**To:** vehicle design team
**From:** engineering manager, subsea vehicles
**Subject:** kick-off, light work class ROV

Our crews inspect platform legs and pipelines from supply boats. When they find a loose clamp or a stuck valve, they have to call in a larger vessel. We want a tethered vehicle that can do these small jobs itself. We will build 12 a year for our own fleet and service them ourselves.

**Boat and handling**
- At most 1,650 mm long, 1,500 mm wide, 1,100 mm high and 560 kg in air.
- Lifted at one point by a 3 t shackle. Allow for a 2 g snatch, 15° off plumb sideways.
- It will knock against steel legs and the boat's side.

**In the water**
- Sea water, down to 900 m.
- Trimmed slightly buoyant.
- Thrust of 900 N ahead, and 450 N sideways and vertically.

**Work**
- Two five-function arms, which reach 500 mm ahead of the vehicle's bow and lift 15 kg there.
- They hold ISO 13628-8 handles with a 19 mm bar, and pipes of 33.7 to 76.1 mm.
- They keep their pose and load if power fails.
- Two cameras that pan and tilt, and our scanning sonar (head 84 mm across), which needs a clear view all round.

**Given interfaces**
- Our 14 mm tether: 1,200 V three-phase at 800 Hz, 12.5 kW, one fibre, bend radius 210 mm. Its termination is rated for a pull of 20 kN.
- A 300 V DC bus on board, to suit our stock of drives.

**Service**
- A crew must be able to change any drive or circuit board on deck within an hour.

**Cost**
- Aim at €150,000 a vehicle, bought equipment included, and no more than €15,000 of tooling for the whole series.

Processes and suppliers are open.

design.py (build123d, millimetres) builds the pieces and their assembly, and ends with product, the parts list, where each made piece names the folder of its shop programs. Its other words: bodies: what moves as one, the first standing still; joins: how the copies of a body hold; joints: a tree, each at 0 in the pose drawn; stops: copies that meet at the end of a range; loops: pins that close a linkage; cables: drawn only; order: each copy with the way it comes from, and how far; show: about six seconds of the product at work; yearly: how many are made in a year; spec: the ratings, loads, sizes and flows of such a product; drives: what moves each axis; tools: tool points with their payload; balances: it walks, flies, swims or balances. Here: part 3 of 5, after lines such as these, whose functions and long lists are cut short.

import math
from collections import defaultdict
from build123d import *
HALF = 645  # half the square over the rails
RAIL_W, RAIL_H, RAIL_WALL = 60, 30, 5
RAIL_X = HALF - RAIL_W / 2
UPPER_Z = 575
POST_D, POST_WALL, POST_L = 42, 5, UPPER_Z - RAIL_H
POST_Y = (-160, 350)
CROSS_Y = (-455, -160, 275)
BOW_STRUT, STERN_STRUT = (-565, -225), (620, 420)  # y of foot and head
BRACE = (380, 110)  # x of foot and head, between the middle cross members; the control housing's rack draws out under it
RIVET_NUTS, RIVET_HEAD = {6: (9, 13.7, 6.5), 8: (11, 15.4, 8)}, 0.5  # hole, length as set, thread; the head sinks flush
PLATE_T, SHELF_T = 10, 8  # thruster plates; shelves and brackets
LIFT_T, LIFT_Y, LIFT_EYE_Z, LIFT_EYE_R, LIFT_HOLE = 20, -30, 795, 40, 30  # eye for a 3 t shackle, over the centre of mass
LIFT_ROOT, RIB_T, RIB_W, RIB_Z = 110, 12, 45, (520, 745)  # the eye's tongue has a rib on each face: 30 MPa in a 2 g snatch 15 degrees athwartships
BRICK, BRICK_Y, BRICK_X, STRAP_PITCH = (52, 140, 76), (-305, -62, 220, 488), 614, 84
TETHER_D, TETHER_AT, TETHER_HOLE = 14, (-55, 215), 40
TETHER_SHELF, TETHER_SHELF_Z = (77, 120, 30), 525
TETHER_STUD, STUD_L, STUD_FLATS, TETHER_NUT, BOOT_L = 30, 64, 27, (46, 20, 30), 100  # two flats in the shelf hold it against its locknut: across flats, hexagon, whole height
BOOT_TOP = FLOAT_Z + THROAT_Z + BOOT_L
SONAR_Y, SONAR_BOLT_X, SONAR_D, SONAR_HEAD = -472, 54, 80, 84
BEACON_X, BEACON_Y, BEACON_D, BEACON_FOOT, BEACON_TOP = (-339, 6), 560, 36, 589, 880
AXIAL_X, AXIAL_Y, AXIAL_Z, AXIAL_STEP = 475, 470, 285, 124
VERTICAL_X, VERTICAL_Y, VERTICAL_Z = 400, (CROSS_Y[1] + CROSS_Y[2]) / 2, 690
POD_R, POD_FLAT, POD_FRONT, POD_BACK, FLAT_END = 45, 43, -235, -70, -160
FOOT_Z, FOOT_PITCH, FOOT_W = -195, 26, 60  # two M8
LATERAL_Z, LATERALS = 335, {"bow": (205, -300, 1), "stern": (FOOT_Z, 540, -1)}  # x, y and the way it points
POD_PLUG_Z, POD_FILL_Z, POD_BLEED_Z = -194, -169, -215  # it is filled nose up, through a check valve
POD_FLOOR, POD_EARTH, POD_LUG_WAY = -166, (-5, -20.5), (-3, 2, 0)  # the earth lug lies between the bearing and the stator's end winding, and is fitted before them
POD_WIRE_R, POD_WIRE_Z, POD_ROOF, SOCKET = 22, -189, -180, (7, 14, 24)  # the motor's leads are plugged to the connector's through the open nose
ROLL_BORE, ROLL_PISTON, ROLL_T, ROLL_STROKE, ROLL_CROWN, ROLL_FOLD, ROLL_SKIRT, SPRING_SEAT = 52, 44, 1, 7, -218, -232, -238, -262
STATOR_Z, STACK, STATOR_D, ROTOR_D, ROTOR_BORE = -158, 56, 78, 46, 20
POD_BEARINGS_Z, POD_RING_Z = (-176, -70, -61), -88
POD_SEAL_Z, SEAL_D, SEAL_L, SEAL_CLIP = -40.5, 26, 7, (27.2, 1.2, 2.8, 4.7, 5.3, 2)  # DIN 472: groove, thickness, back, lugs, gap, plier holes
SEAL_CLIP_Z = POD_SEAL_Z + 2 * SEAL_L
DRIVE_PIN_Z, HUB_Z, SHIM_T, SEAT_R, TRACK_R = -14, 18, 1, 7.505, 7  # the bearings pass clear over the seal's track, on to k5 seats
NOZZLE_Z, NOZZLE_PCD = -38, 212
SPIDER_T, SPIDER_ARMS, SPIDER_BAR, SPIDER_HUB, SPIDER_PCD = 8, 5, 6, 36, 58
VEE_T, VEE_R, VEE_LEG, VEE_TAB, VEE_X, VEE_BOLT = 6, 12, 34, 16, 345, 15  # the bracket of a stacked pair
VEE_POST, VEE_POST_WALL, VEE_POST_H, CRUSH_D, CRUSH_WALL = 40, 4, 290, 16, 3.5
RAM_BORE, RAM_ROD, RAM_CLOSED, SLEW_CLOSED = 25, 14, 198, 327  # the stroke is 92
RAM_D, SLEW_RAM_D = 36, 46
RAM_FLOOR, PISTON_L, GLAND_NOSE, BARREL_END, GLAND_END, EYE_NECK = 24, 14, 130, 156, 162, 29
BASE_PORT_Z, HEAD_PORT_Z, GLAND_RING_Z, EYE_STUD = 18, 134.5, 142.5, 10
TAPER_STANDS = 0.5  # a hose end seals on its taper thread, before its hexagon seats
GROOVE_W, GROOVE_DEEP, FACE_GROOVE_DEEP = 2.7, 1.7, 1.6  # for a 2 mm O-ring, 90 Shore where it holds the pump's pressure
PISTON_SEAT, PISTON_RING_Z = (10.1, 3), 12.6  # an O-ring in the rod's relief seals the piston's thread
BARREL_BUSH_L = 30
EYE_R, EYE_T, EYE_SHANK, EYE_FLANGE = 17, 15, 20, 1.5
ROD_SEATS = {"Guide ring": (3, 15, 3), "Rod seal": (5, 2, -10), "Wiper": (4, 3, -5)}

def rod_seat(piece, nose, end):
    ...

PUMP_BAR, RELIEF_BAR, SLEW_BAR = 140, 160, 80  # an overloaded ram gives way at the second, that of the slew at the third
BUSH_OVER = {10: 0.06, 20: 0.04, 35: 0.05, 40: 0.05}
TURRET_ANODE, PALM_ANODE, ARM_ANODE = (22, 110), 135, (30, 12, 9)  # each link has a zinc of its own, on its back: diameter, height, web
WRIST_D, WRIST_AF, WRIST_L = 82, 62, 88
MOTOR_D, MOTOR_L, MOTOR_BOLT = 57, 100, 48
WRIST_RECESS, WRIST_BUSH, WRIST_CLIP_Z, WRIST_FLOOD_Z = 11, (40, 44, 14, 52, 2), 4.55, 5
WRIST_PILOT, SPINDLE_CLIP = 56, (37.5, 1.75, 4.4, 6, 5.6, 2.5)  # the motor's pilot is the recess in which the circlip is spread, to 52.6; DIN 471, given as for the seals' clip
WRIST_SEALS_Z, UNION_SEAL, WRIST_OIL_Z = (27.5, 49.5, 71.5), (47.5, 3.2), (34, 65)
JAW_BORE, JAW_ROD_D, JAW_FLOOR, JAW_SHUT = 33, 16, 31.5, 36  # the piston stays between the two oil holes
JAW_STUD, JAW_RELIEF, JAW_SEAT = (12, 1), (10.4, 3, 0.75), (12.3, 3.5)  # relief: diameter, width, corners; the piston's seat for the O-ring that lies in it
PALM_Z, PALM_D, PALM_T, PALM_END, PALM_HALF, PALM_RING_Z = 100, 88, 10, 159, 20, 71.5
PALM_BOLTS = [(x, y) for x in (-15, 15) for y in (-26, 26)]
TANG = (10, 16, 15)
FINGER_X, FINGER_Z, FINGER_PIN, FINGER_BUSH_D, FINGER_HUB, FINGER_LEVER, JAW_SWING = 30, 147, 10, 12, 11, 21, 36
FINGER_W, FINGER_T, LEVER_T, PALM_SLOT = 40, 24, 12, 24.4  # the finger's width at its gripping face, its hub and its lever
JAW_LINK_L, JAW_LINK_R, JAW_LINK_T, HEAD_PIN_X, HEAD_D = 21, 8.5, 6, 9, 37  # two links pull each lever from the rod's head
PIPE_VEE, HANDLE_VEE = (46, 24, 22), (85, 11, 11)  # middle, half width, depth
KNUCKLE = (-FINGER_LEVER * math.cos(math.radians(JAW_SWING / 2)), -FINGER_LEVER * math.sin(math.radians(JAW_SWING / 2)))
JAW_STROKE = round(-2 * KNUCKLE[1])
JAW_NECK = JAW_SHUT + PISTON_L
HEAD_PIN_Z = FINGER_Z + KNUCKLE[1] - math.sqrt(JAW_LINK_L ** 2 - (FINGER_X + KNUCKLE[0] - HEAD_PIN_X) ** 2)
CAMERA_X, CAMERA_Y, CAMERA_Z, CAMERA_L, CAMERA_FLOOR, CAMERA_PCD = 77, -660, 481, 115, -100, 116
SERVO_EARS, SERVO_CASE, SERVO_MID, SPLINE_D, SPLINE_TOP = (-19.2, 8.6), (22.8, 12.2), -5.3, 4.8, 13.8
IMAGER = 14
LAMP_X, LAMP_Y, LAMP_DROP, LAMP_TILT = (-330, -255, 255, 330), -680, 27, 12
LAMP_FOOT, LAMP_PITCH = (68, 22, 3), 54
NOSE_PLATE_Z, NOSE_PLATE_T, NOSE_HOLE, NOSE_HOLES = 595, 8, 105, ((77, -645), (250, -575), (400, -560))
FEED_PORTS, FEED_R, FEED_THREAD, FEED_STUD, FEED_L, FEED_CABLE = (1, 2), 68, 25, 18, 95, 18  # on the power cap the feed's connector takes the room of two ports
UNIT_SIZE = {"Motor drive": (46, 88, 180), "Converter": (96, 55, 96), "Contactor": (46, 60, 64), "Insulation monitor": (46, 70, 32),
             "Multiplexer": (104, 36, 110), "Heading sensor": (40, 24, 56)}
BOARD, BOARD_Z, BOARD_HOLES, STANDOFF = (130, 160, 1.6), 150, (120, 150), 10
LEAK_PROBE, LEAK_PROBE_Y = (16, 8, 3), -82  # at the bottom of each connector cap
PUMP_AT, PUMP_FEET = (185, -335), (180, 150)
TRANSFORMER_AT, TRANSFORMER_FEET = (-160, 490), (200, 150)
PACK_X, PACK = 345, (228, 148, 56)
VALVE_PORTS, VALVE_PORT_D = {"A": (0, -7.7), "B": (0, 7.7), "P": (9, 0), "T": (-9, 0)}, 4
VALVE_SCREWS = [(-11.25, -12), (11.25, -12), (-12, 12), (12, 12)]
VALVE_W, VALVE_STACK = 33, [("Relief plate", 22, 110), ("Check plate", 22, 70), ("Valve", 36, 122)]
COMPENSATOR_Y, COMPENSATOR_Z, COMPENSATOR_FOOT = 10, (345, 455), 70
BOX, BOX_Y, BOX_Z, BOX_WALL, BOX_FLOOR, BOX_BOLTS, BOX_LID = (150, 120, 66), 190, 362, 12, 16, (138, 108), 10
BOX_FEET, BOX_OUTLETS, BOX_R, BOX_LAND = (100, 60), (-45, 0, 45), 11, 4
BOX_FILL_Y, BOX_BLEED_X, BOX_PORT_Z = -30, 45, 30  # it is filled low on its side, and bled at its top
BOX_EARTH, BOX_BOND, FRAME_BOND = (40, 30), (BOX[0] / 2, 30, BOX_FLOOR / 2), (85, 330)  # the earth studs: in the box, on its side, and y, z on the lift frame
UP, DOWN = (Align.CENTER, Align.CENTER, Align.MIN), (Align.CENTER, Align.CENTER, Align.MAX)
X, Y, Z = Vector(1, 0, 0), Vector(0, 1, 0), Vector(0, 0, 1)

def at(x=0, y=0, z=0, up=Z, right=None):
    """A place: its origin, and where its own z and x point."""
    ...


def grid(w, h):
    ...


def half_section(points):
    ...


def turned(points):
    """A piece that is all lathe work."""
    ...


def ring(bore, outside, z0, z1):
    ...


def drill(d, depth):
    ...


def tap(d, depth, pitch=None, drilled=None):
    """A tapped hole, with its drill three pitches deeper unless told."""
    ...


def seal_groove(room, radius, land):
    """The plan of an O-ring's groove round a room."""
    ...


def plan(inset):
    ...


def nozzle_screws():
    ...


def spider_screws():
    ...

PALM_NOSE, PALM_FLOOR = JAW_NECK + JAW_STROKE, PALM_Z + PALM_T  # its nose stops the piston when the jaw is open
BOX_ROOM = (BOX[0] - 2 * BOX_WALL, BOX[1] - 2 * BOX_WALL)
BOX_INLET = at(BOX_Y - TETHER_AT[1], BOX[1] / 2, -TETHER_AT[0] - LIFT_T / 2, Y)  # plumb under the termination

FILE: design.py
BOX_BRANCH = at(-BOX[0] / 2 - TAPER_STANDS, -BOX_FILL_Y, BOX_PORT_Z, -X)
BOX_FILL, BOX_BLEED = at(-BOX[0] / 2, BOX_FILL_Y, BOX_PORT_Z, -X), at(BOX_BLEED_X, BOX[1] / 2, BOX_PORT_Z, Y)


def make_junction_box():
    with BuildPart() as piece:
        Box(*BOX, align=UP)
        with BuildSketch(Plane.XY.offset(BOX_FLOOR)):
            RectangleRounded(*BOX_ROOM, BOX_R)
        extrude(amount=BOX[2], mode=Mode.SUBTRACT)
        extrude(Pos(0, 0, BOX[2]) * seal_groove(BOX_ROOM, BOX_R, BOX_LAND), FACE_GROOVE_DEEP, dir=-Z, mode=Mode.SUBTRACT)
        with Locations(*[(x, y, BOX[2]) for x, y in grid(*BOX_BOLTS)]):
            tap(5, 11)
        with Locations(*[at(x, y, 0, -Z) for x, y in grid(*BOX_FEET)]):
            tap(6, 11.5, drilled=13)
        with Locations((-30, 0, BOX_FLOOR), (30, 0, BOX_FLOOR), (*BOX_EARTH, BOX_FLOOR), at(*BOX_BOND, X)):
            tap(4, 10)
        with Locations(BOX_INLET):
            drill(24, BOX_WALL)  # M24 x 1.5
        with Locations(*[at(x, -BOX[1] / 2, BOX_PORT_Z, -Y) for x in BOX_OUTLETS[::2]]):
            drill(16, BOX_WALL)  # M16 x 1.5
        with Locations(at(BOX_OUTLETS[1], -BOX[1] / 2, BOX_PORT_Z, -Y), BOX_FILL, BOX_BLEED, BOX_BRANCH * Pos(0, 0, -TAPER_STANDS)):
            drill(8, BOX_WALL)  # M8 x 1
    return piece.part


def make_box_lid():
    with BuildPart() as piece:
        Box(*BOX[:2], BOX_LID, align=UP)
        with Locations(*[(x, y, BOX_LID) for x, y in grid(*BOX_BOLTS)]):
            drill(5.5, BOX_LID)
    return piece.part


# ======================================================================== Bought parts, to their sizes
CAP_HEAD = {3: (5.5, 2.5), 4: (7, 3), 5: (8.5, 4), 6: (10, 5), 8: (13, 6)}  # across, key
HEX_HEAD = {8: (13, 5.3, 6.8, 9.2), 10: (16, 6.4, 8.4, 11.4), 12: (18, 7.5, 10.8, 14)}  # across flats, bolt head, nut, nut with its insert


def hexagon(across, z0, z1, mode=Mode.ADD):
    with BuildSketch(Plane.XY.offset(z0)) as sketch:
        RegularPolygon(across / 2, 6, major_radius=False)
    extrude(sketch.sketch, z1 - z0, mode=mode)


def screw(standard, d, length):
    shank = [(0, -length), (0.4 * d, -length), (d / 2, 0.1 * d - length)]
    with BuildPart() as piece:
        if standard == "ISO4762":
            r, key = CAP_HEAD[d][0] / 2, CAP_HEAD[d][1]
            revolve(half_section(shank + [(d / 2, 0), (r, 0), (r, 0.9 * d), (0.9 * r, d), (0, d)]), Axis.Z)
            hexagon(key, 0.45 * d, d, Mode.SUBTRACT)
        elif standard == "ISO7380":
            revolve(half_section(shank + [(d / 2, 0), (0.875 * d, 0), (0.875 * d, 0.15 * d), (0.68 * d, 0.4 * d), (0.42 * d, 0.55 * d), (0, 0.55 * d)]), Axis.Z)
            hexagon(d * 2 / 3, 0.2 * d, 0.55 * d, Mode.SUBTRACT)
        elif standard == "ISO10642":
            revolve(half_section(shank + [(d / 2, -0.62 * d), (1.12 * d, 0), (0, 0)]), Axis.Z)
            hexagon(0.6 * d, -0.44 * d, 0, Mode.SUBTRACT)
        elif standard == "ISO4017":
            revolve(half_section(shank + [(d / 2, 0), (0, 0)]), Axis.Z)
            hexagon(HEX_HEAD[d][0], 0, HEX_HEAD[d][1])
        elif standard == "ISO4026":
            revolve(half_section(shank + [(d / 2, 0), (0, 0)]), Axis.Z)
            hexagon(d / 2, -0.6 * d, 0, Mode.SUBTRACT)
        else:
            revolve(half_section(shank + [(d / 2, 0), (0.9 * d, 0), (0.9 * d, 0.7 * d, 0.4 * d), (0, 0.7 * d)]), Axis.Z)
    return piece.part


def make_bumper_screw():
    with BuildPart() as piece:
        add(screw("ISO7380", 6, 25))
        Cylinder(6.8, 1.2, align=UP)
    return piece.part


def rivet_nut(d):
    """The collar that setting raises behind the wall is left out"""
    hole, long, threaded = RIVET_NUTS[d]
    r = hole / 2
    return turned([(d / 2, -long), (r, -long), (r, -RIVET_HEAD), (r + RIVET_HEAD, 0), (r - 0.9, 0), (r - 0.9, threaded - long), (d / 2, threaded - long)])


LUG_T, LUG_END = 1.6, (14, 0, 2.1)


def make_earth_lug():
    with BuildPart() as piece:
        with BuildSketch():
            Circle(4)
            Rectangle(8, 4, align=(Align.MIN, Align.CENTER))
            Circle(2.15, mode=Mode.SUBTRACT)
        extrude(amount=LUG_T)
        with Locations(at(*LUG_END, X)):
            Cylinder(LUG_END[2], 7, align=DOWN)
    return piece.part


def cable_tie(bundle):
    with BuildPart() as piece:
        revolve(half_section(ring(bundle, bundle + 2.6, -2.4, 2.4)), Axis.Z)
        with Locations((bundle / 2 + 0.2, 0)):
            Box(5.6, 8, 7.9, align=(Align.MIN, Align.CENTER, Align.CENTER))
    return piece.part


WRAP_AT, WRAP_R, WRAP_SWEEP, WRAP_BORE, WRAP_T, WRAP_TURNS = (565, -300, 258), 115, (15, -90), 27, 1.5, 8  # the hose loop's lowest bend; degrees above aft


def make_hose_wrap():
    """A strip wound round a bent bundle, in the plane x = 0."""
    def corner(turns, shift, r):
        turn, a = 2 * math.pi * turns, math.radians(WRAP_SWEEP[0] + (WRAP_SWEEP[1] - WRAP_SWEEP[0]) * (turns + shift) / (WRAP_TURNS + 1))
        return Vector(r * math.sin(turn), (WRAP_R + r * math.cos(turn)) * math.cos(a), (WRAP_R + r * math.cos(turn)) * math.sin(a))

    def section(turns):
        a, b = (corner(turns, shift, WRAP_BORE / 2) for shift in (0.06, 0.94))
        out = corner(turns, 0.5, WRAP_T) - corner(turns, 0.5, 0)
        return Face(Wire.make_polygon([a, b, b + out, a + out]))

    with BuildPart() as piece:
        for half in range(2 * WRAP_TURNS):
            loft([section((half + k / 6) / 2) for k in range(7)])
    return piece.part


def locknut(d):
    across, _, high, whole = HEX_HEAD[d]
    with BuildPart() as piece:
        hexagon(across, 0, high)
        Cylinder(0.46 * across, whole, align=UP)
        Cylinder(d / 2, whole, align=UP, mode=Mode.SUBTRACT)
    return piece.part


def o_ring(bore, cord):
    with BuildPart() as piece:
        Torus((bore + cord) / 2, cord / 2)
    return piece.part


def face_seal(room, radius, land):
    """A 2 mm O-ring, as it lies in its groove round a room."""
    with BuildSketch() as path:
        RectangleRounded(room[0] + 2 * land, room[1] + 2 * land, radius + land)
    with BuildPart() as piece:
        with BuildSketch(Plane.XZ):
            with Locations((room[0] / 2 + land, 0)):
                Circle(1)
        sweep(path=path.face().outer_wire())
    return piece.part


def bush(bore, outside, length, flange, thick):
    r, o = (bore + BUSH_OVER[bore]) / 2, outside / 2
    return turned([(r, thick - length), (o - 0.3, thick - length), (o, thick - length + 0.8), (o, 0), (flange / 2, 0), (flange / 2, thick), (r, thick)])


def circlip(bore, outside, thick, mouth):
    with BuildPart() as piece:
        revolve(half_section(ring(bore, outside, 0, thick)), Axis.Z)
        Box(outside, mouth, thick, align=(Align.MIN, Align.CENTER, Align.MIN), mode=Mode.SUBTRACT)
    return piece.part


def lugged_circlip(seat, thick, back, lug, gap, hole, way):
    """As it sits in a groove of diameter seat, with its gap toward -y; way is 1 on a shaft and -1 in a bore."""
    r, wide = seat / 2, 2 * hole
    with BuildSketch() as lugs:
        Circle(max(r, r + way * lug))
        Circle(min(r, r + way * lug), mode=Mode.SUBTRACT)
        Rectangle(gap + 2 * wide, seat, align=(Align.CENTER, Align.MAX), mode=Mode.INTERSECT)
    edges = [(0, r), (way * back / 4, r + way * back * 3 / 4)][::-way]  # the ring tapers from its back to half that width
    with BuildPart() as piece:
        with BuildSketch():
            for (y, radius), mode in zip(edges, (Mode.ADD, Mode.SUBTRACT)):
                with Locations((0, y)):
                    Circle(radius, mode=mode)
            add(lugs.sketch)
            Rectangle(gap, seat, align=(Align.CENTER, Align.MAX), mode=Mode.SUBTRACT)
            x = (gap + wide) / 2
            with Locations(*[(side * x, -math.sqrt((r + way * lug / 2) ** 2 - x ** 2)) for side in (-1, 1)]):
                Circle(hole / 2, mode=Mode.SUBTRACT)
        extrude(amount=thick)
    return piece.part


def make_shaft_seal():
    return turned([(12.6, 0), (13, 0.7), (13, 6.3), (12.6, 7), (11.6, 7), (11.5, 2), (9.6, 2), (9.6, 6.6), (8.6, 6.6), (TRACK_R, 5), (8.4, 2), (8.5, 0)])


def make_stator():
    r, bore = STATOR_D / 2, ROTOR_D / 2 + 0.7
    return turned([(bore, 0), (26, 0), (26, -6.5, 2), (36, -6.5, 2), (36, 0), (r, 0), (r, STACK), (36, STACK), (36, STACK + 6.5, 2), (26, STACK + 6.5, 2), (26, STACK), (bore, STACK)])


def make_diaphragm():
    """Its fold lies between piston and bore, toward the sea."""
    bore, piston = ROLL_BORE / 2, ROLL_PISTON / 2
    fold = (bore - piston) / 2
    return turned([(0, ROLL_CROWN - ROLL_T), (piston, ROLL_CROWN - ROLL_T, 2), (piston, ROLL_FOLD - fold, fold - 0.1), (bore, ROLL_FOLD - fold, fold - 0.1), (bore, -226), (29.5, -226), (29.5, -223),
                   (bore - ROLL_T, -223), (bore - ROLL_T, ROLL_FOLD - fold + ROLL_T, 0.9), (piston + ROLL_T, ROLL_FOLD - fold + ROLL_T, 0.9), (piston + ROLL_T, ROLL_CROWN, 3), (0, ROLL_CROWN)])


def make_motor_socket():
    with BuildPart() as piece:
        Box(*SOCKET, align=(Align.MIN, Align.CENTER, Align.MAX))
    return piece.part


def slipper_seal(outside, cord, slipper, wide, middle):
    """A PTFE slipper inside the O-ring that presses it on. The pair is drawn as sold, 13% thicker than its room."""
    with BuildPart() as piece:
        with BuildSketch(Plane.XZ):
            with Locations(((outside - cord) / 2, middle)):
                Circle(cord / 2)
            with Locations((outside / 2 - cord + 0.1, middle)):
                Rectangle(slipper, wide, align=(Align.MAX, Align.CENTER))
        revolve(axis=Axis.Z)
    return piece.part


def make_leak_probe():
    with BuildPart() as piece:
        Box(*LEAK_PROBE, align=UP)
    return piece.part


def rod_seal(rod):
    wider, long, _ = ROD_SEATS["Rod seal"]
    return slipper_seal(rod + wider, 1.78, 1.15, long - 0.1, long / 2)


def wiper(rod):
    wider, long, _ = ROD_SEATS["Wiper"]
    return turned([(rod / 2 - 0.1, 0), ((rod + wider) / 2, 0), ((rod + wider) / 2, long - 0.5), (rod / 2 - 0.1, long)])


def make_union_seal():
    d, wide = UNION_SEAL
    return slipper_seal(d, 2.62, 1.7, wide - 0.3, 0)


def guide_ring(rod):
    wider, long, _ = ROD_SEATS["Guide ring"]
    return circlip(rod + 0.04, rod + wider, long, 1.5)


def make_arm_anode():
    d, high, web = ARM_ANODE
    return turned([(3.3, 0), (d / 2, 0), (d / 2, high, 4), (6, high), (6, web), (3.3, web)])

def make_tether_termination():
    """A potted socket with a threaded tail, and its boot; the shoulder is on z = 0."""
    top, r, socket = BOOT_TOP - TETHER_SHELF_Z - TETHER_SHELF[2], TETHER_STUD / 2, TETHER_HOLE / 2 - 1
    with BuildPart() as piece:
        revolve(half_section([(0, -STUD_L), (r - 1, -STUD_L), (r, 1 - STUD_L), (r, 0), (socket, 0), (socket, top - BOOT_L), (TETHER_D / 2 + 2, top), (0, top)]), Axis.Z)
        with Locations(*[(side * (STUD_FLATS / 2 + 2), 0) for side in (-1, 1)]):
            Box(4, TETHER_STUD, STUD_L, align=DOWN, mode=Mode.SUBTRACT)
    return piece.part


def make_termination_nut():
    across, high, whole = TETHER_NUT
    with BuildPart() as piece:
        hexagon(across, 0, high)
        Cylinder(0.46 * across, whole, align=UP)
        Cylinder(TETHER_STUD / 2, whole, align=UP, mode=Mode.SUBTRACT)
    return piece.part


def nipple(d, stud, across, high, body, bore=0):
    """A screw-in part: its stud, its hexagon."""
    with BuildPart() as piece:
        revolve(half_section([(bore / 2, -stud), (d / 2, -stud), (d / 2, 0), (body[0][0], 0), *body, (bore / 2, body[-1][1])]), Axis.Z)
        hexagon(across, 0, high)
        if bore:
            Cylinder(bore / 2, high, align=UP, mode=Mode.SUBTRACT)
    return piece.part


CONNECTOR_L, FITTING_L, SUPPLY_L, ELBOW_OUT, GRIP_L = 46, 30, 40, (21, 0, 9), 30  # the termination's locknut passes between the tether's grip and the tail


def connector(sleeve):
    """With its plug and locking sleeve."""
    return nipple(16, 9, 20, 7, [(8.5, 10), (sleeve / 2, 10), (sleeve / 2, 30), (8.5, 31), (6.5, CONNECTOR_L)])


def make_power_connector():
    return nipple(FEED_THREAD, FEED_STUD, 36, 12, [(16, 16), (20, 16), (20, 56), (16, 58), (FEED_CABLE / 2 + 3, FEED_L)])


def hose_end(d, stud, across, high, length, bore):
    """An adaptor that stays in its port, and on it the swivel nut of a crimped hose end."""
    with BuildPart() as piece:
        add(nipple(d, stud, across, high, [(0.41 * across, length)], bore))
        hexagon(across + 1, high + 2, 3 * high + 2)
        Cylinder(bore / 2, length, align=UP, mode=Mode.SUBTRACT)
    return piece.part


def make_hose_fitting():
    return hose_end(8, 5, 11, 5, FITTING_L, 3)


def make_supply_fitting():
    return hose_end(12, 8, 17, 7, SUPPLY_L, 7)


def make_hose_elbow():
    with BuildPart() as piece:
        add(nipple(8, 5, 11, 3, [(5.4, 14)]))
        with Locations(at(*ELBOW_OUT, X)):
            Cylinder(4.4, ELBOW_OUT[0], align=DOWN)
            drill(3, ELBOW_OUT[0])
        with Locations((0, 0, ELBOW_OUT[2] + 2)):
            drill(3.2, ELBOW_OUT[2] + 7)
    return piece.part


STACK_H = sum(high for _, high, _ in VALVE_STACK)
VALVE_BODY, COIL_D, COIL_SOCKET = 40, 32, (10, 12, 4)


def sandwich(high, long):
    with BuildPart() as piece:
        Box(VALVE_W, long, high, align=UP)
        for spots, d in ((VALVE_SCREWS, 5.5), (VALVE_PORTS.values(), VALVE_PORT_D)):
            with Locations(*[(x, y, high) for x, y in spots]):
                drill(d, high)
    return piece.part


def make_valve():
    _, high, long = VALVE_STACK[-1]
    with BuildPart() as piece:
        Box(VALVE_W, VALVE_BODY, high, align=UP)
        with Locations(*[at(0, side * VALVE_BODY / 2, high / 2, Y * side) for side in (-1, 1)]):
            Cylinder(COIL_D / 2, (long - VALVE_BODY) / 2, align=UP)
        with Locations((0, 0, high)):
            Box(*COIL_SOCKET, align=UP)
            with Locations(*VALVE_SCREWS):
                drill(5.5, high)
    return piece.part


MOTOR_PORTS = [(MOTOR_D / 2 - 3, y, 14 - MOTOR_L) for y in (-8, 8)]


def make_wrist_motor():
    with BuildPart() as piece:
        revolve(half_section([(0, -MOTOR_L), (MOTOR_D / 2, -MOTOR_L, 3), (MOTOR_D / 2, -10), (WRIST_D / 2, -10), (WRIST_D / 2, 0),
                              (WRIST_PILOT / 2 - 0.03, 0), (WRIST_PILOT / 2 - 0.03, 2), (23, 2), (23, 0), (8.05, 0), (8.05, -30), (0, -30)]), Axis.Z)
        Box(WRIST_AF - 2, WRIST_AF - 2, 3 * MOTOR_L, mode=Mode.INTERSECT)
        with Locations((MOTOR_PORTS[0][0], 0, -MOTOR_L)):
            Box(10, MOTOR_D, 28, align=(Align.MIN, Align.CENTER, Align.MIN), mode=Mode.SUBTRACT)
        with Locations(*[at(*p, X) for p in MOTOR_PORTS]):
            drill(8, 9)
        with Locations(*grid(MOTOR_BOLT, MOTOR_BOLT)):
            drill(5.5, 10)
    return piece.part


def make_wrist_motor_shaft():
    with BuildPart() as piece:
        revolve(half_section(ring(0, 16, -29.9, TANG[2])), Axis.Z)
        with Locations((0, -TANG[0], 0.2), (0, TANG[0], 0.2)):
            Box(TANG[1], TANG[0], TANG[2], align=UP, mode=Mode.SUBTRACT)
    return piece.part


def make_servo():
    with BuildPart() as piece:
        with Locations((SERVO_MID, 0, -15.9)):
            Box(*SERVO_CASE, 22.7, align=UP)
        with Locations((SERVO_MID, 0, 0)):
            Box(32.3, SERVO_CASE[1], 2.5, align=UP)
        with Locations((0, 0, 10.8)):
            Cylinder(5.8, 4, align=DOWN)
            drill(SPLINE_D + 0.1, 2)
        with Locations(*[(x, 0, 2.5) for x in SERVO_EARS]):
            drill(2.3, 2.5)
    return piece.part


def make_imager():
    with BuildPart() as piece:
        Box(IMAGER, IMAGER, 12)
        Cylinder(4, 10, align=UP)
    return piece.part


LAMP_BODY = at(0, 0, -LAMP_DROP, (0, -math.cos(math.radians(LAMP_TILT)), -math.sin(math.radians(LAMP_TILT))))


LAMP_TAIL, LAMP_GLASS = -48, 25


def make_lamp():
    with BuildPart() as piece:
        add(LAMP_BODY * turned([(0, LAMP_TAIL), (6, LAMP_TAIL), (6, -36), (19, -36, 4), (19, 12), (21, 14), (21, 30), (18, 30), (18, LAMP_GLASS), (0, LAMP_GLASS)]))
        Box(20, LAMP_FOOT[1], LAMP_DROP - 10, align=DOWN)
        Box(*LAMP_FOOT, align=DOWN)
        with Locations((-LAMP_PITCH / 2, 0), (LAMP_PITCH / 2, 0)):
            drill(6.6, LAMP_FOOT[2])
    return piece.part


def make_sonar():
    return turned([(0, -170), (9, -170), (9, -150), (SONAR_D / 2, -150, 4), (SONAR_D / 2, 0), (46, 0), (46, 6), (SONAR_HEAD / 2, 6), (SONAR_HEAD / 2 - 2, 85, 6), (0, 85)])


def make_beacon():
    high = BEACON_TOP - BEACON_FOOT
    return turned([(0, -8), (4, -8), (4, 0), (BEACON_D / 2, 0), (BEACON_D / 2, high, 2), (0, high)])


def make_brick():
    with BuildPart() as piece:
        Box(*BRICK, align=UP)
        chamfer(piece.edges(), 4)
        with Locations((0, -STRAP_PITCH / 2, BRICK[2]), (0, STRAP_PITCH / 2, BRICK[2])):
            drill(9, BRICK[2])
    return piece.part


PUMP_AXIS, PUMP_END, PUMP_BACK, UNIT_FOOT = 80, -215, 150, 10
PUMP_PORTS, PUMP_OIL = [(x, -62, PUMP_AXIS + z) for x in (-190, -140) for z in (12, -12)], (-42, 0, PUMP_AXIS + 80)  # pressure and return for each side; compensator


def make_pump_unit():
    with BuildPart() as piece:
        add(at(0, 0, PUMP_AXIS, X) * turned([(0, PUMP_END), (46, PUMP_END, 5), (46, -112), (68, -112), (68, -96), (63, -96), (63, 114), (68, 114), (68, 130, 4),
                                             (10, 130), (10, PUMP_BACK), (0, PUMP_BACK)]))
        with Locations((-PUMP_FEET[0] / 2 + 8, 0), (PUMP_FEET[0] / 2 - 8, 0)):
            Box(46, PUMP_FEET[1] + 26, UNIT_FOOT, align=UP)
            Box(24, 70, 40, align=UP)
        with Locations(*[at(*port, -Y) for port in PUMP_PORTS], at(*PUMP_OIL)):
            Cylinder(8, 30, align=DOWN)
        with Locations(*[(x, y, UNIT_FOOT) for x, y in grid(*PUMP_FEET)]):
            drill(9, UNIT_FOOT)
    return piece.part


TRANSFORMER_AXIS, TRANSFORMER_PORTS = 92, [(170, 0, 132), (170, 0, 62)]  # in, out
TRANSFORMER_OIL = (110, 0, TRANSFORMER_AXIS + 88)  # on top, so that its air rises to the junction box's bleed plug


def make_transformer():
    with BuildPart() as piece:
        add(at(0, 0, TRANSFORMER_AXIS, X) * turned([(0, -150), (84, -150, 4), (84, -132), (78, -132), (78, 132), (84, 132), (84, 150, 4), (0, 150)]))
        with Locations((-TRANSFORMER_FEET[0] / 2 + 8, 0), (TRANSFORMER_FEET[0] / 2 - 8, 0)):
            Box(46, TRANSFORMER_FEET[1] + 26, UNIT_FOOT, align=UP)
            Box(24, 70, 40, align=UP)
        for port, d in zip(TRANSFORMER_PORTS, (20, FEED_CABLE + 12)):
            with Locations(at(*port, X)):
                Cylinder(d / 2, 22, align=DOWN)
        with Locations(TRANSFORMER_OIL):
            Cylinder(8, 14, align=DOWN)
            drill(8, 9)  # M8 x 1
        with Locations(*[(x, y, UNIT_FOOT) for x, y in grid(*TRANSFORMER_FEET)]):
            drill(9, UNIT_FOOT)
    return piece.part


COMPENSATOR_PORT = (135, 0, 62)


def make_compensator():
    with BuildPart() as piece:
        add(at(0, 0, COMPENSATOR_PORT[2], X) * turned([(0, -100), (38, -100, 6), (38, 0), (48, 0), (48, 16), (43, 16), (43, 115, 8), (7, 115), (7, COMPENSATOR_PORT[0]), (0, COMPENSATOR_PORT[0])]))
        Box(COMPENSATOR_FOOT + 24, 28, 34, align=UP)
        with Locations(*[at(side * COMPENSATOR_FOOT / 2, 0, 0, -Z) for side in (-1, 1)]):
            drill(8, 23)
    return piece.part


def unit(name):
    wide, high, long = UNIT_SIZE[name]
    with BuildPart() as piece:
        Box(wide, high, long, align=(Align.CENTER, Align.MIN, Align.CENTER))
        with Locations((0, high, 10 - long / 2)):
            Box(wide - 4, 8, 12, align=(Align.CENTER, Align.MIN, Align.CENTER))  # its keyed socket
        with Locations(*[at(0, 0, side * (long / 2 - 10), -Y) for side in (-1, 1)]):
            drill(4, 9)
    return piece.part


def make_terminal_block():
    with BuildPart() as piece:
        Box(72, 26, 4, align=UP)
        Box(48, 26, 36, align=UP)
        with Locations((-30, 0, 4), (30, 0, 4)):
            drill(4.5, 4)
    return piece.part


def make_standoff():
    with BuildPart() as piece:
        hexagon(5.5, 0, STANDOFF)
        Cylinder(1.5, STANDOFF, align=UP, mode=Mode.SUBTRACT)
    return piece.part


SONAR_ROD = 335
# Nuts have a nylon insert; every screw in a tapped hole, and the threads of rods, glands and pods, take a medium thread locker
SCREWS = {"Ballast bolt": ("ISO4017", 8, 100), "Float bolt": ("ISO4017", 12, 250),
          "Bolt M8x16": ("ISO4017", 8, 16), "Bolt M8x20": ("ISO4017", 8, 20), "Bolt M8x35": ("ISO4017", 8, 35), "Bolt M8x60": ("ISO4017", 8, 60),
          "Screw M8x25": ("ISO4762", 8, 25), "Screw M8x40": ("ISO4762", 8, 40), "Shoe screw": ("ISO10642", 4, 12),
          "Screw M4x10": ("ISO4762", 4, 10), "Screw M4x16": ("ISO4762", 4, 16), "Screw M5x20": ("ISO4762", 5, 20), "Screw M5x30": ("ISO4762", 5, 30),
          "Screw M5x90": ("ISO4762", 5, 90), "Screw M6x12": ("ISO4762", 6, 12), "Screw M6x20": ("ISO4762", 6, 20), "Screw M6x25": ("ISO4762", 6, 25),
          "Screw M6x30": ("ISO4762", 6, 30), "Anode screw": ("ISO7380", 6, 25),
          "Screw M3x6": ("ISO4762", 3, 6), "Pin screw": ("ISO7380", 6, 12), "Plate screw": ("ISO7380", 6, 16), "King screw": ("ISO10642", 10, 25),
          "Cap screw": ("ISO10642", 10, 20), "Anchor screw": ("ISO10642", 10, 80), "Set screw": ("ISO4026", 5, 8), "Servo screw": ("TAPPING", 2.2, 6.5)}
O_RINGS = {"Pod O-ring": (76, 2), "Bore O-ring": (21, 2), "Gland O-ring": (22, 2), "Thread O-ring": (7.5, 1.5), "Jaw O-ring": (29, 2),
           "Palm O-ring": (30, 2), "Stud O-ring": (10, 1.2), "Dome O-ring": (117, 2), "Cap O-ring": (194, 3.5)}


# ======================================================================== Where each copy stands, what carries it, and the order of assembly
places, bodies = defaultdict(list), defaultdict(list, frame=[])
joins, joints, loops, stops, drives, tools, flows = [], [], [], [], [], [], []
ports = {}  # where a cable or hose ends: body, point, the way it leaves
rooms = {}  # the place of each housing that has leads inside


def xyz(vector):
    return [round(v, 4) for v in Vector(vector)]


class Bench:
    """Things that are put together in one frame of reference, step by step."""

    def __init__(self, frame=Location(), body="frame"):
        self.frame, self.body, self.steps = frame, body, []

    def point(self, *p):
        return xyz((self.frame * Location(Vector(*p))).position)

    def way(self, way):
        return xyz(Vector(self.point(way)) - Vector(self.point(0, 0, 0)))

    def set(self, piece, spot=Location(), body=None):
        places[piece].append(self.frame * spot)
        bodies[body or self.body].append(name := f"{piece}-{len(places[piece])}")
        return name

    def step(self, names, way, travel):
        if isinstance(way, list):
            self.steps.append({"put": names, "path": [self.way(move) for move in way]})
        else:
            self.steps.append({"put": names, "from": self.way(way), "travel": travel})

    def put(self, piece, *spots, way=None, travel=None, body=None, singly=False, **held):
        """Copies come in against their own z, unless a way or a path is given; held names a join and the copies that it is made with."""
        names, by_way = [], defaultdict(list)
        for spot in spots or [Location()]:
            names.append(self.set(piece, spot, body))
            by_way[tuple(xyz(Plane(spot).z_dir)), singly and names[-1]].append(names[-1])
        for (up, _), together in (by_way.items() if way is None else [((None, None), names)]):
            self.step(together, Vector(up) if way is None else way, travel or (SCREWS[piece][2] + 2 if piece in SCREWS else 40))
        for kind, others in held.items():
            joins.extend([name, other, kind] for name in names for other in ([others] if isinstance(others, str) else others))
        return names[0] if len(names) == 1 else names

    def take(self, name, bench, way, travel=None):
        self.steps.append({"group": name, "steps": bench.steps})
        self.step(["@" + name], way, travel)

    def bearing(self, kind, spot, way, travel, turning, shaft, fit="glue"):
        inner, outer = self.set(kind + " inner ring", spot, turning), self.set(kind + " outer ring", spot)
        self.step([inner, outer], way, travel)
        joins.append([inner, shaft, fit])
        return outer

    def port(self, name, spot, tip, way=Z, body=None):
        end = Bench(self.frame * spot)
        ports[name] = [body or self.body, end.point(tip), end.way(way)]

    def connect(self, name, piece, spot, body=None):
        """Screws in a connector or a hose end."""
        stud = FEED_STUD if piece == "Power connector" else 9
        self.put(piece, spot, travel=stud + 5, body=body)
        tip = {"Hose fitting": Z * FITTING_L, "Supply fitting": Z * SUPPLY_L, "Hose elbow": Vector(ELBOW_OUT), "Power connector": Z * FEED_L}.get(piece, Z * CONNECTOR_L)
        self.port(name, spot, tip, X if piece == "Hose elbow" else Z, body)
        self.port(name + " inside", spot, Z * -stud, -Z, body)

    def earth(self, name, spot):
        """A lug under a screw of its own, on bare metal."""
        self.put("Earth lug", spot, travel=5)
        self.put("Screw M4x10", spot * Pos(0, 0, LUG_T))
        self.port(name, spot, LUG_END, X)

    def joint(self, name, kind, on, origin, axis, span=None, moves=None, **more):
        joints.append({"name": name, "type": kind, "on": on, "moves": moves or name, "at": self.point(origin), "axis": self.way(axis), **({"range": span} if span else {}), **more})


rov = Bench()


def lay_frame():
    """The weldment (TIG); gives each run of rail: its kind, place and name."""
    corners = [(-HALF, -HALF), (HALF, -HALF), (HALF, HALF), (-HALF, HALF)]
    levels = [(RAIL_H / 2, corners, ["End rail", "Ballast rail", "End rail", "Ballast rail"], ["long"] * 4),
              (UPPER_Z + RAIL_H / 2, plan(0), ["Cheek rail", "Side rail", "End rail", "Side rail", "Cheek rail", "Nose rail"], ["cheek", "side", "long", "side", "cheek", "nose"])]
    runs = []

    def perimeter(z, points, pieces, kinds):
        rails = []
        for a, b, piece, kind in zip(points, points[1:] + points[:1], pieces, kinds):
            along = Vector(b) - Vector(a)
            flipped = piece == ("Side rail" if along.Y > 0 else "Ballast rail")  # one rail serves both sides
            spot = at((a[0] + b[0]) / 2, (a[1] + b[1]) / 2, z, -Z if flipped else Z, -along if flipped else along)
            rails.append(rov.put(piece, spot, way=Z, weld=rails[-1:]))
            runs.append((kind, spot, rails[-1]))
        joins.append([rails[0], rails[-1], "weld"])
        return rails

    bow, port, stern, starboard = perimeter(*levels[0])
    lower = rov.put("Cross member", *[at(0, y, RAIL_H / 2) for y in CROSS_Y], weld=[port, starboard])
    rov.put("Sill", at(z=RAIL_H), weld=[bow, lower[0]])
    deck = rov.put("Deck", at(z=RAIL_H), weld=[stern, *lower])
    uprights = {}
    for side, base in ((-1, starboard), (1, port)):
        uprights[side] = rov.put("Post", *[at(side * RAIL_X, y, RAIL_H, right=X * -side) * Pos(0, 0, POST_L / 2) for y in POST_Y], weld=base)
        for piece, (foot, head) in (("Bow strut", BOW_STRUT), ("Stern strut", STERN_STRUT)):
            spot = at(side * RAIL_X, (foot + head) / 2, RAIL_H + POST_L / 2, Vector(0, head - foot, POST_L), X if head > foot else -X)
            uprights[side].append(rov.put(piece, spot, way=Z, weld=base))
        post = rov.put("Thruster post", at(side * (VEE_X - VEE_POST / 2), CROSS_Y[2], RAIL_H), weld=lower[2])
        rov.put("Crush tube", *[at(side * (VEE_X - VEE_POST), CROSS_Y[2], AXIAL_Z + k * VEE_BOLT, X * side) for k in (-1, 1)], travel=VEE_POST + 2, weld=post)
    foot, head = BRACE
    braces = [rov.put("Brace", at(side * (foot + head) / 2, CROSS_Y[1], RAIL_H + POST_L / 2, Vector(side * (head - foot), 0, POST_L), Y * side), way=Z, weld=lower[1]) for side in (-1, 1)]
    lift = rov.put("Lift frame", at(-LIFT_T / 2, 0, 0, X), way=Z, weld=deck)
    rov.put("Lift rib", *[at(side * LIFT_T / 2, LIFT_Y + side * RIB_T / 2, 0, Y * -side, X * side) for side in (-1, 1)], way=Z, weld=lift)
    rov.put("Tether shelf", at(*TETHER_AT, TETHER_SHELF_Z), way=-X, weld=lift)
    rov.put("Thruster stand", *[at(x + way * FOOT_Z, y + POD_FLAT + PLATE_T, LATERAL_Z, -Y) for x, y, way in LATERALS.values()], way=Z, weld=deck)
    top = perimeter(*levels[1])
    joins.extend([name, top[k], "weld"] for side, k in ((1, 1), (-1, 3)) for name in uprights[side])
    upper = rov.put("Cross member", *[at(0, y, UPPER_Z + RAIL_H / 2) for y in CROSS_Y], weld=[top[1], top[3]])
    joins.extend([[lift, name, "weld"] for name in upper[1:]] + [[name, upper[1], "weld"] for name in braces])
    rov.put("Thruster hanger", *[at(side * (VERTICAL_X - POD_FLAT - PLATE_T), VERTICAL_Y, VERTICAL_Z + FOOT_Z, X * side, Y * side) for side in (-1, 1)], way=Z, travel=160, weld=upper[1:])
    rov.put("Pack shelf", *[pack_place(side) * Pos(0, 0, -SHELF_T) for side in (-1, 1)], way=Z, weld=upper[:2])
    rov.put("Beacon shelf", *[at(x, BEACON_Y, BEACON_FOOT - SHELF_T) for x in BEACON_X], weld=top[2])
    nose = rov.put("Nose plate", at(z=NOSE_PLATE_Z), weld=[top[0], top[4], top[5], upper[0]])
    rov.put("Camera bracket", at(0, CAMERA_Y + CAMERA_L + SHELF_T, CAMERA_Z, -Y), way=-Z, weld=nose)
    return runs


def pack_place(side):
    """A valve pack hangs under its shelf, with its work ports outboard."""
    return at(side * PACK_X, (CROSS_Y[0] + CROSS_Y[1]) / 2, UPPER_Z, -Z, Y * -side)


def thruster(name, frame):
    pod, rotor, tail, duct = (Bench(frame) for _ in range(4))
    case = pod.put("Pod")
    pod.connect(name, "Motor connector", at(0, POD_FLAT, POD_PLUG_Z, Y))
    pod.earth(name + " earth", at(*POD_EARTH, POD_FLOOR, right=POD_LUG_WAY))
    pod.put("Motor socket", socket := at(20.5 - SOCKET[0], 0, POD_ROOF), way=-Z, travel=58, glue=case)
    for label, z in (("motor", POD_WIRE_Z), ("cable", POD_ROOF - SOCKET[2] + 5)):
        pod.port(f"{name} {label} plug", socket, (0, 0, z - POD_ROOF), -X)
    stator = pod.put("Stator", at(z=STATOR_Z), travel=100, glue=case)
    shaft = rotor.put("Propeller shaft", body=name)
    magnets = rotor.put("Rotor", at(z=STATOR_Z), travel=195, body=name, glue=shaft)
    rings = [rotor.bearing("Pod bearing", at(z=z), Z if k else -Z, 110 if k else 15, name, shaft, "press") for k, z in enumerate(POD_BEARINGS_Z)]
    pod.take(name + " rotor", rotor, Z, 110)
    cone = tail.put("Pod tail")
    tail.put("Pod O-ring", at(z=POD_RING_Z), way=-Z, travel=8)
    pod.take(name + " tail", tail, Z, 130)
    joins.extend([outer, cone, "glue"] for outer in rings[1:])  # retaining compound; the front bearing floats
    for up in (-Z, Z):
        pod.put("Shaft seal", at(z=POD_SEAL_Z + SEAL_L, up=up), way=Z, travel=76, press=cone)
    pod.put("Seal circlip", at(z=SEAL_CLIP_Z + 0.05), travel=62, snap=cone)
    pod.put("Shim ring", at(z=-HUB_Z - SHIM_T), travel=56, body=name)
    pod.put("Drive pin", at(-15, 0, DRIVE_PIN_Z, X), travel=25, body=name, press=shaft)
    duct.put("Nozzle")
    duct.put("Nozzle spider", at(z=NOZZLE_Z - SPIDER_T), way=-Z, travel=5)
    duct.put("Screw M4x16", *[at(x, y, NOZZLE_Z - SPIDER_T, -Z) for x, y in nozzle_screws()])
    pod.take(name + " nozzle", duct, Z, 90)
    pod.put("Screw M4x16", *[at(x, y, NOZZLE_Z) for x, y in spider_screws()])
    pod.put("Propeller", travel=60, body=name)
    pod.put("Washer M10", at(z=HUB_Z), travel=22, body=name)
    pod.put("Locknut M10", at(z=HUB_Z + 2), travel=20, body=name)
    pod.put("Diaphragm", way=-Z, travel=30)
    pod.put("Diaphragm piston", way=-Z, travel=20)
    pod.put("Pod spring", at(z=SPRING_SEAT), way=-Z, travel=20)
    pod.put("Pod nose", way=-Z, travel=40)
    pod.put("Fill valve", at(0, POD_FLAT, POD_FILL_Z, Y), travel=12)
    pod.put("Fill plug", at(0, POD_FLAT, POD_BLEED_Z, Y), travel=12)
    pod.port(name + " stator", Location(), (-26, 0, STATOR_Z - 2), (0.6, 0, -0.8))
    rooms[name] = frame
    pod.joint(name, "hinge", "frame", (0, 0, 0), Z)
    drives.append({"joint": name, "by": [stator, magnets], "rated": 6, "peak": 12, "speed": 9000})
    return pod


def foot_bolts(bench, frame, piece, thick):
    bench.put(piece, *[frame * at(POD_FLAT + thick, 0, FOOT_Z + side * FOOT_PITCH / 2, X) for side in (-1, 1)])


def lay_thrusters():
    for side, name in ((-1, "starboard"), (1, "port")):
        pair = Bench()
        pair.put("Vee bracket", at(side * VEE_X, AXIAL_Y + FOOT_Z, AXIAL_Z, Y * -side, X * side))
        for level, height in ((1, "upper"), (-1, "lower")):
            foot = Vector(-side, 0, -level).normalized()
            frame = at(side * AXIAL_X, AXIAL_Y, AXIAL_Z + level * AXIAL_STEP, Y, foot)
            pair.take(f"{name} {height} thruster", thruster(f"{name} {height} propeller", frame), -foot, 30)
            foot_bolts(pair, frame, "Bolt M8x16", VEE_T)
        rov.take(name + " pair", pair, [X * side * 3, Y * 500])
        rov.put("Bolt M8x60", *[at(side * (VEE_X + VEE_T), AXIAL_Y + FOOT_Z, AXIAL_Z + k * VEE_BOLT, X * side) for k in (-1, 1)])
        rov.put("Locknut M8", *[at(side * (VEE_X - VEE_POST), AXIAL_Y + FOOT_Z, AXIAL_Z + k * VEE_BOLT, X * -side) for k in (-1, 1)], travel=18)
        frame = at(side * VERTICAL_X, VERTICAL_Y, VERTICAL_Z, Z, X * -side)
        rov.take(name + " vertical thruster", thruster(name + " vertical propeller", frame), [X * side * 6, Z * 220])
        foot_bolts(rov, frame, "Bolt M8x20", PLATE_T)


def lay_laterals():
    for (name, (x, y, way)), path in zip(LATERALS.items(), ([Y * -60, Z * -30, Y * -560], [Y * -6, Z * 120, Y * 260])):
        frame = at(x, y, LATERAL_Z, X * way, Y)
        rov.take(name + " thruster", thruster(name + " lateral propeller", frame), path)
        foot_bolts(rov, frame, "Bolt M8x20", PLATE_T)


def rod_seals(bench, nose, end, kind=""):
    """Each is folded, and springs out into its groove."""
    for piece, (_, long, place) in ROD_SEATS.items():
        bench.put((kind + piece).capitalize(), at(z=rod_seat(piece, nose, end) + 0.1), way=-Z if place > 0 else Z, travel=place + long + 1 if place > 0 else 1 - place)


def ram(name, frame, length, on, link, span, slew=False, hose_end="Hose fitting", outlet=Z, flange=1):
    """A ram between a pin on one body and a pin on the link that it moves; span: how far it slides and swings."""
    closed, case, moving = SLEW_CLOSED if slew else RAM_CLOSED, name + " barrel", name + " rod"
    out = length - closed
    bench, rod, gland, eye = Bench(frame, case), Bench(frame * Pos(0, 0, out), moving), Bench(frame, case), Bench(frame * Pos(0, 0, length), moving)
    cylinder = bench.put("Slew barrel" if slew else "Ram barrel")
    bench.put("Barrel bush", at(0, -BARREL_BUSH_L / 2, 0, Y), press=cylinder)
    rod.put("Slew rod" if slew else "Ram rod")
    rod.put("Thread O-ring", at(z=RAM_FLOOR + PISTON_RING_Z), way=-Z, travel=14)
    plunger = rod.put("Piston", at(z=RAM_FLOOR), way=-Z, travel=16)
    rod.put("Bore O-ring", at(z=RAM_FLOOR + PISTON_L / 2), way=-Z, travel=10)
    bench.take(name + " piston", rod, Z, 135)
    gland.put("Gland")
    gland.put("Gland O-ring", at(z=GLAND_RING_Z), way=-Z, travel=14)
    rod_seals(gland, GLAND_NOSE, GLAND_END)
    bench.take(name + " gland", gland, Z, length - 138)
    eye.put("Eye bush", at(0, flange * EYE_T / 2, 0, Y * flange), travel=18, press=eye.put("Rod eye"))
    bench.take(name + " eye", eye, Z, 16)
    for end, z in (("base", BASE_PORT_Z), ("head", HEAD_PORT_Z)):
        bench.connect(f"{name} {end}", hose_end, at((SLEW_RAM_D if slew else RAM_D) / 2 + TAPER_STANDS, 0, z, X, outlet))
    bench.joint(case, "hinge", on, (0, 0, 0), Y, span[1])
    bench.joint(moving, "slide", case, (0, 0, length), Z, span[0])
    loops.append({"between": [moving, link], "at": bench.point(0, 0, length), "axis": bench.way(Y)})
    return bench, [cylinder, plunger]


def ram_spans(foot, pivot, eye, span, sense):
    """How far a ram slides and swings while its eye turns about the pivot; all in the ram's plane, where sense 1 turns x toward y."""
    foot, pivot, eye = (Vector(*p) for p in (foot, pivot, eye))
    lines = [pivot + (eye - pivot).rotate(Axis.Z, sense * (span[0] + (span[1] - span[0]) * k / 20)) - foot for k in range(21)]
    slides, swing = [line.length - (eye - foot).length for line in lines], math.ceil(max(line.get_angle(eye - foot) for line in lines)) + 1
    return [round(min(slides), 1), round(max(slides), 1)], [-swing, swing]


def oil_force(bore, rod=0):
    return round(PUMP_BAR / 10 * math.pi * (bore ** 2 - rod ** 2) / 4, -2)


def arm_anode(bench, spot, screw="Anode screw", body=None):
    bench.put("Arm anode", spot, travel=5, body=body)
    bench.put(screw, spot * Pos(0, 0, ARM_ANODE[2]), body=body)


def jaw_linkage(side, frame):
    """The rod with its links and fingers; the palm's cheeks then keep the links and their pins in."""
    hand, jaw = f"{side} wrist", f"{side} jaw"
    bench = Bench(frame, jaw)
    rod = bench.put("Jaw rod")
    for k, label in ((1, "upper"), (-1, "lower")):
        finger, link = f"{side} {label} finger", f"{side} {label} link"
        pivot, head = Vector(k * FINGER_X, 0, FINGER_Z), Vector(k * HEAD_PIN_X, 0, HEAD_PIN_Z)
        knuckle = pivot + Vector(k * KNUCKLE[0], 0, KNUCKLE[1])
        claw = Bench(frame, finger)
        body = claw.put("Finger", at(*pivot, Y * -k, X * k))
        claw.put("Finger bush", at(*(pivot - Y * FINGER_T / 2), Y), travel=32, press=body)
        claw.put("Link pin", at(*(knuckle - Y * FINGER_T / 2), Y), travel=20, press=body)
        bench.put("Link pin", at(*(head - Y * FINGER_T / 2), Y), travel=20, press=rod)
        for face in (1, -1):
            bench.put("Jaw link", at(*(head + Y * face * (LEVER_T / 2 + 0.05)), Y * face, knuckle - head), travel=8, body=link)
            if face > 0:
                bench.take(finger, claw, -Y, 40)
        bench.joint(finger, "hinge", hand, pivot, Y * k, [0, JAW_SWING])
        bench.joint(link, "hinge", jaw, head, Y * k, [-4, 1])
        loops.append({"between": [link, finger], "at": bench.point(knuckle), "axis": bench.way(Y)})
    return bench


def wrist(side, frame, forearm, back):
    """back: the way its own y looks, 1 if aft."""
    hand, jaw = f"{side} wrist", f"{side} jaw"
    bench, palm = Bench(frame, forearm), Bench(frame, hand)
    housing = bench.put("Wrist housing")
    for z in (WRIST_SEALS_Z[1], WRIST_SEALS_Z[0], WRIST_SEALS_Z[2]):
        bench.put("Union seal", at(z=z), way=Z if z > WRIST_SEALS_Z[0] else -Z, travel=42)
    bench.put("Wrist bush", at(z=WRIST_L), at(z=WRIST_RECESS, up=-Z), travel=25, press=housing)
    shaft = bench.put("Spindle", travel=WRIST_L + 4, body=hand)
    bench.put("Thrust washer", at(z=WRIST_CLIP_Z + 1.75), way=-Z, travel=10, body=hand)
    bench.put("Spindle circlip", at(z=WRIST_CLIP_Z), way=-Z, travel=8, body=hand, snap=shaft)
    motor = [bench.set("Wrist motor"), bench.set("Wrist motor shaft", body=hand)]
    bench.step(motor, -Z, 20)
    bench.put("Screw M5x20", *[at(x, y, -10, -Z) for x, y in grid(MOTOR_BOLT, MOTOR_BOLT)])
    block = palm.put("Palm", at(right=X * back))
    palm.put("Palm O-ring", at(z=PALM_RING_Z), way=-Z, travel=10)
    rod_seals(palm, PALM_NOSE, PALM_FLOOR, "Jaw ")
    palm.take(jaw + " linkage", jaw_linkage(side, frame), Z, 125)
    palm.put("Finger pin", *[at(k * FINGER_X, -PALM_HALF, FINGER_Z, Y) for k in (1, -1)], travel=44, press=block)
    palm.put("Stud O-ring", at(z=JAW_NECK - JAW_RELIEF[1] / 2), way=-Z, travel=14, body=jaw)
    plunger = palm.put("Jaw piston", at(z=JAW_SHUT), way=-Z, travel=16, body=jaw)
    palm.put("Jaw O-ring", at(z=JAW_SHUT + PISTON_L / 2), way=-Z, travel=10, body=jaw)
    bench.take(hand + " palm", palm, Z, 68)
    bench.put("Screw M6x20", *[at(x, y, PALM_FLOOR) for x, y in PALM_BOLTS], body=hand)
    arm_anode(bench, at(0, back * PALM_HALF, PALM_ANODE, Y * back), "Plate screw", hand)
    for k, spot in enumerate(MOTOR_PORTS):
        bench.connect(f"{hand} {k + 1}", "Hose elbow", at(*spot, X, -Z))
    for k, z in enumerate(WRIST_OIL_Z):
        bench.connect(f"{jaw} {k + 1}", "Hose elbow", at(WRIST_AF / 2, 0, z, X, (0, k - 0.5, -0.6)))
    bench.joint(hand, "hinge", forearm, (0, 0, 0), Z)
    bench.joint(jaw, "slide", hand, (0, 0, HEAD_PIN_Z), Z, [0, JAW_STROKE])
    stops.append({"joint": jaw, "at": JAW_STROKE, "between": [plunger, block]})
    drives.append({"joint": hand, "by": motor, "rated": 40, "peak": 55, "speed": 120})
    # The piston pulls the jaw shut: 2 kN in the pipe's V, 1.1 kN in the handle's notch. The brake is the check plate under the valve
    drives.append({"joint": jaw, "by": [shaft, plunger], "rated": oil_force(JAW_BORE, JAW_ROD_D), "peak": oil_force(JAW_BORE), "speed": JAW_STROKE / 2, "brake": True})
    tools.append({"on": block, "at": bench.point(0, 0, FINGER_Z + HANDLE_VEE[0]), "payload_kg": 15})
    return bench
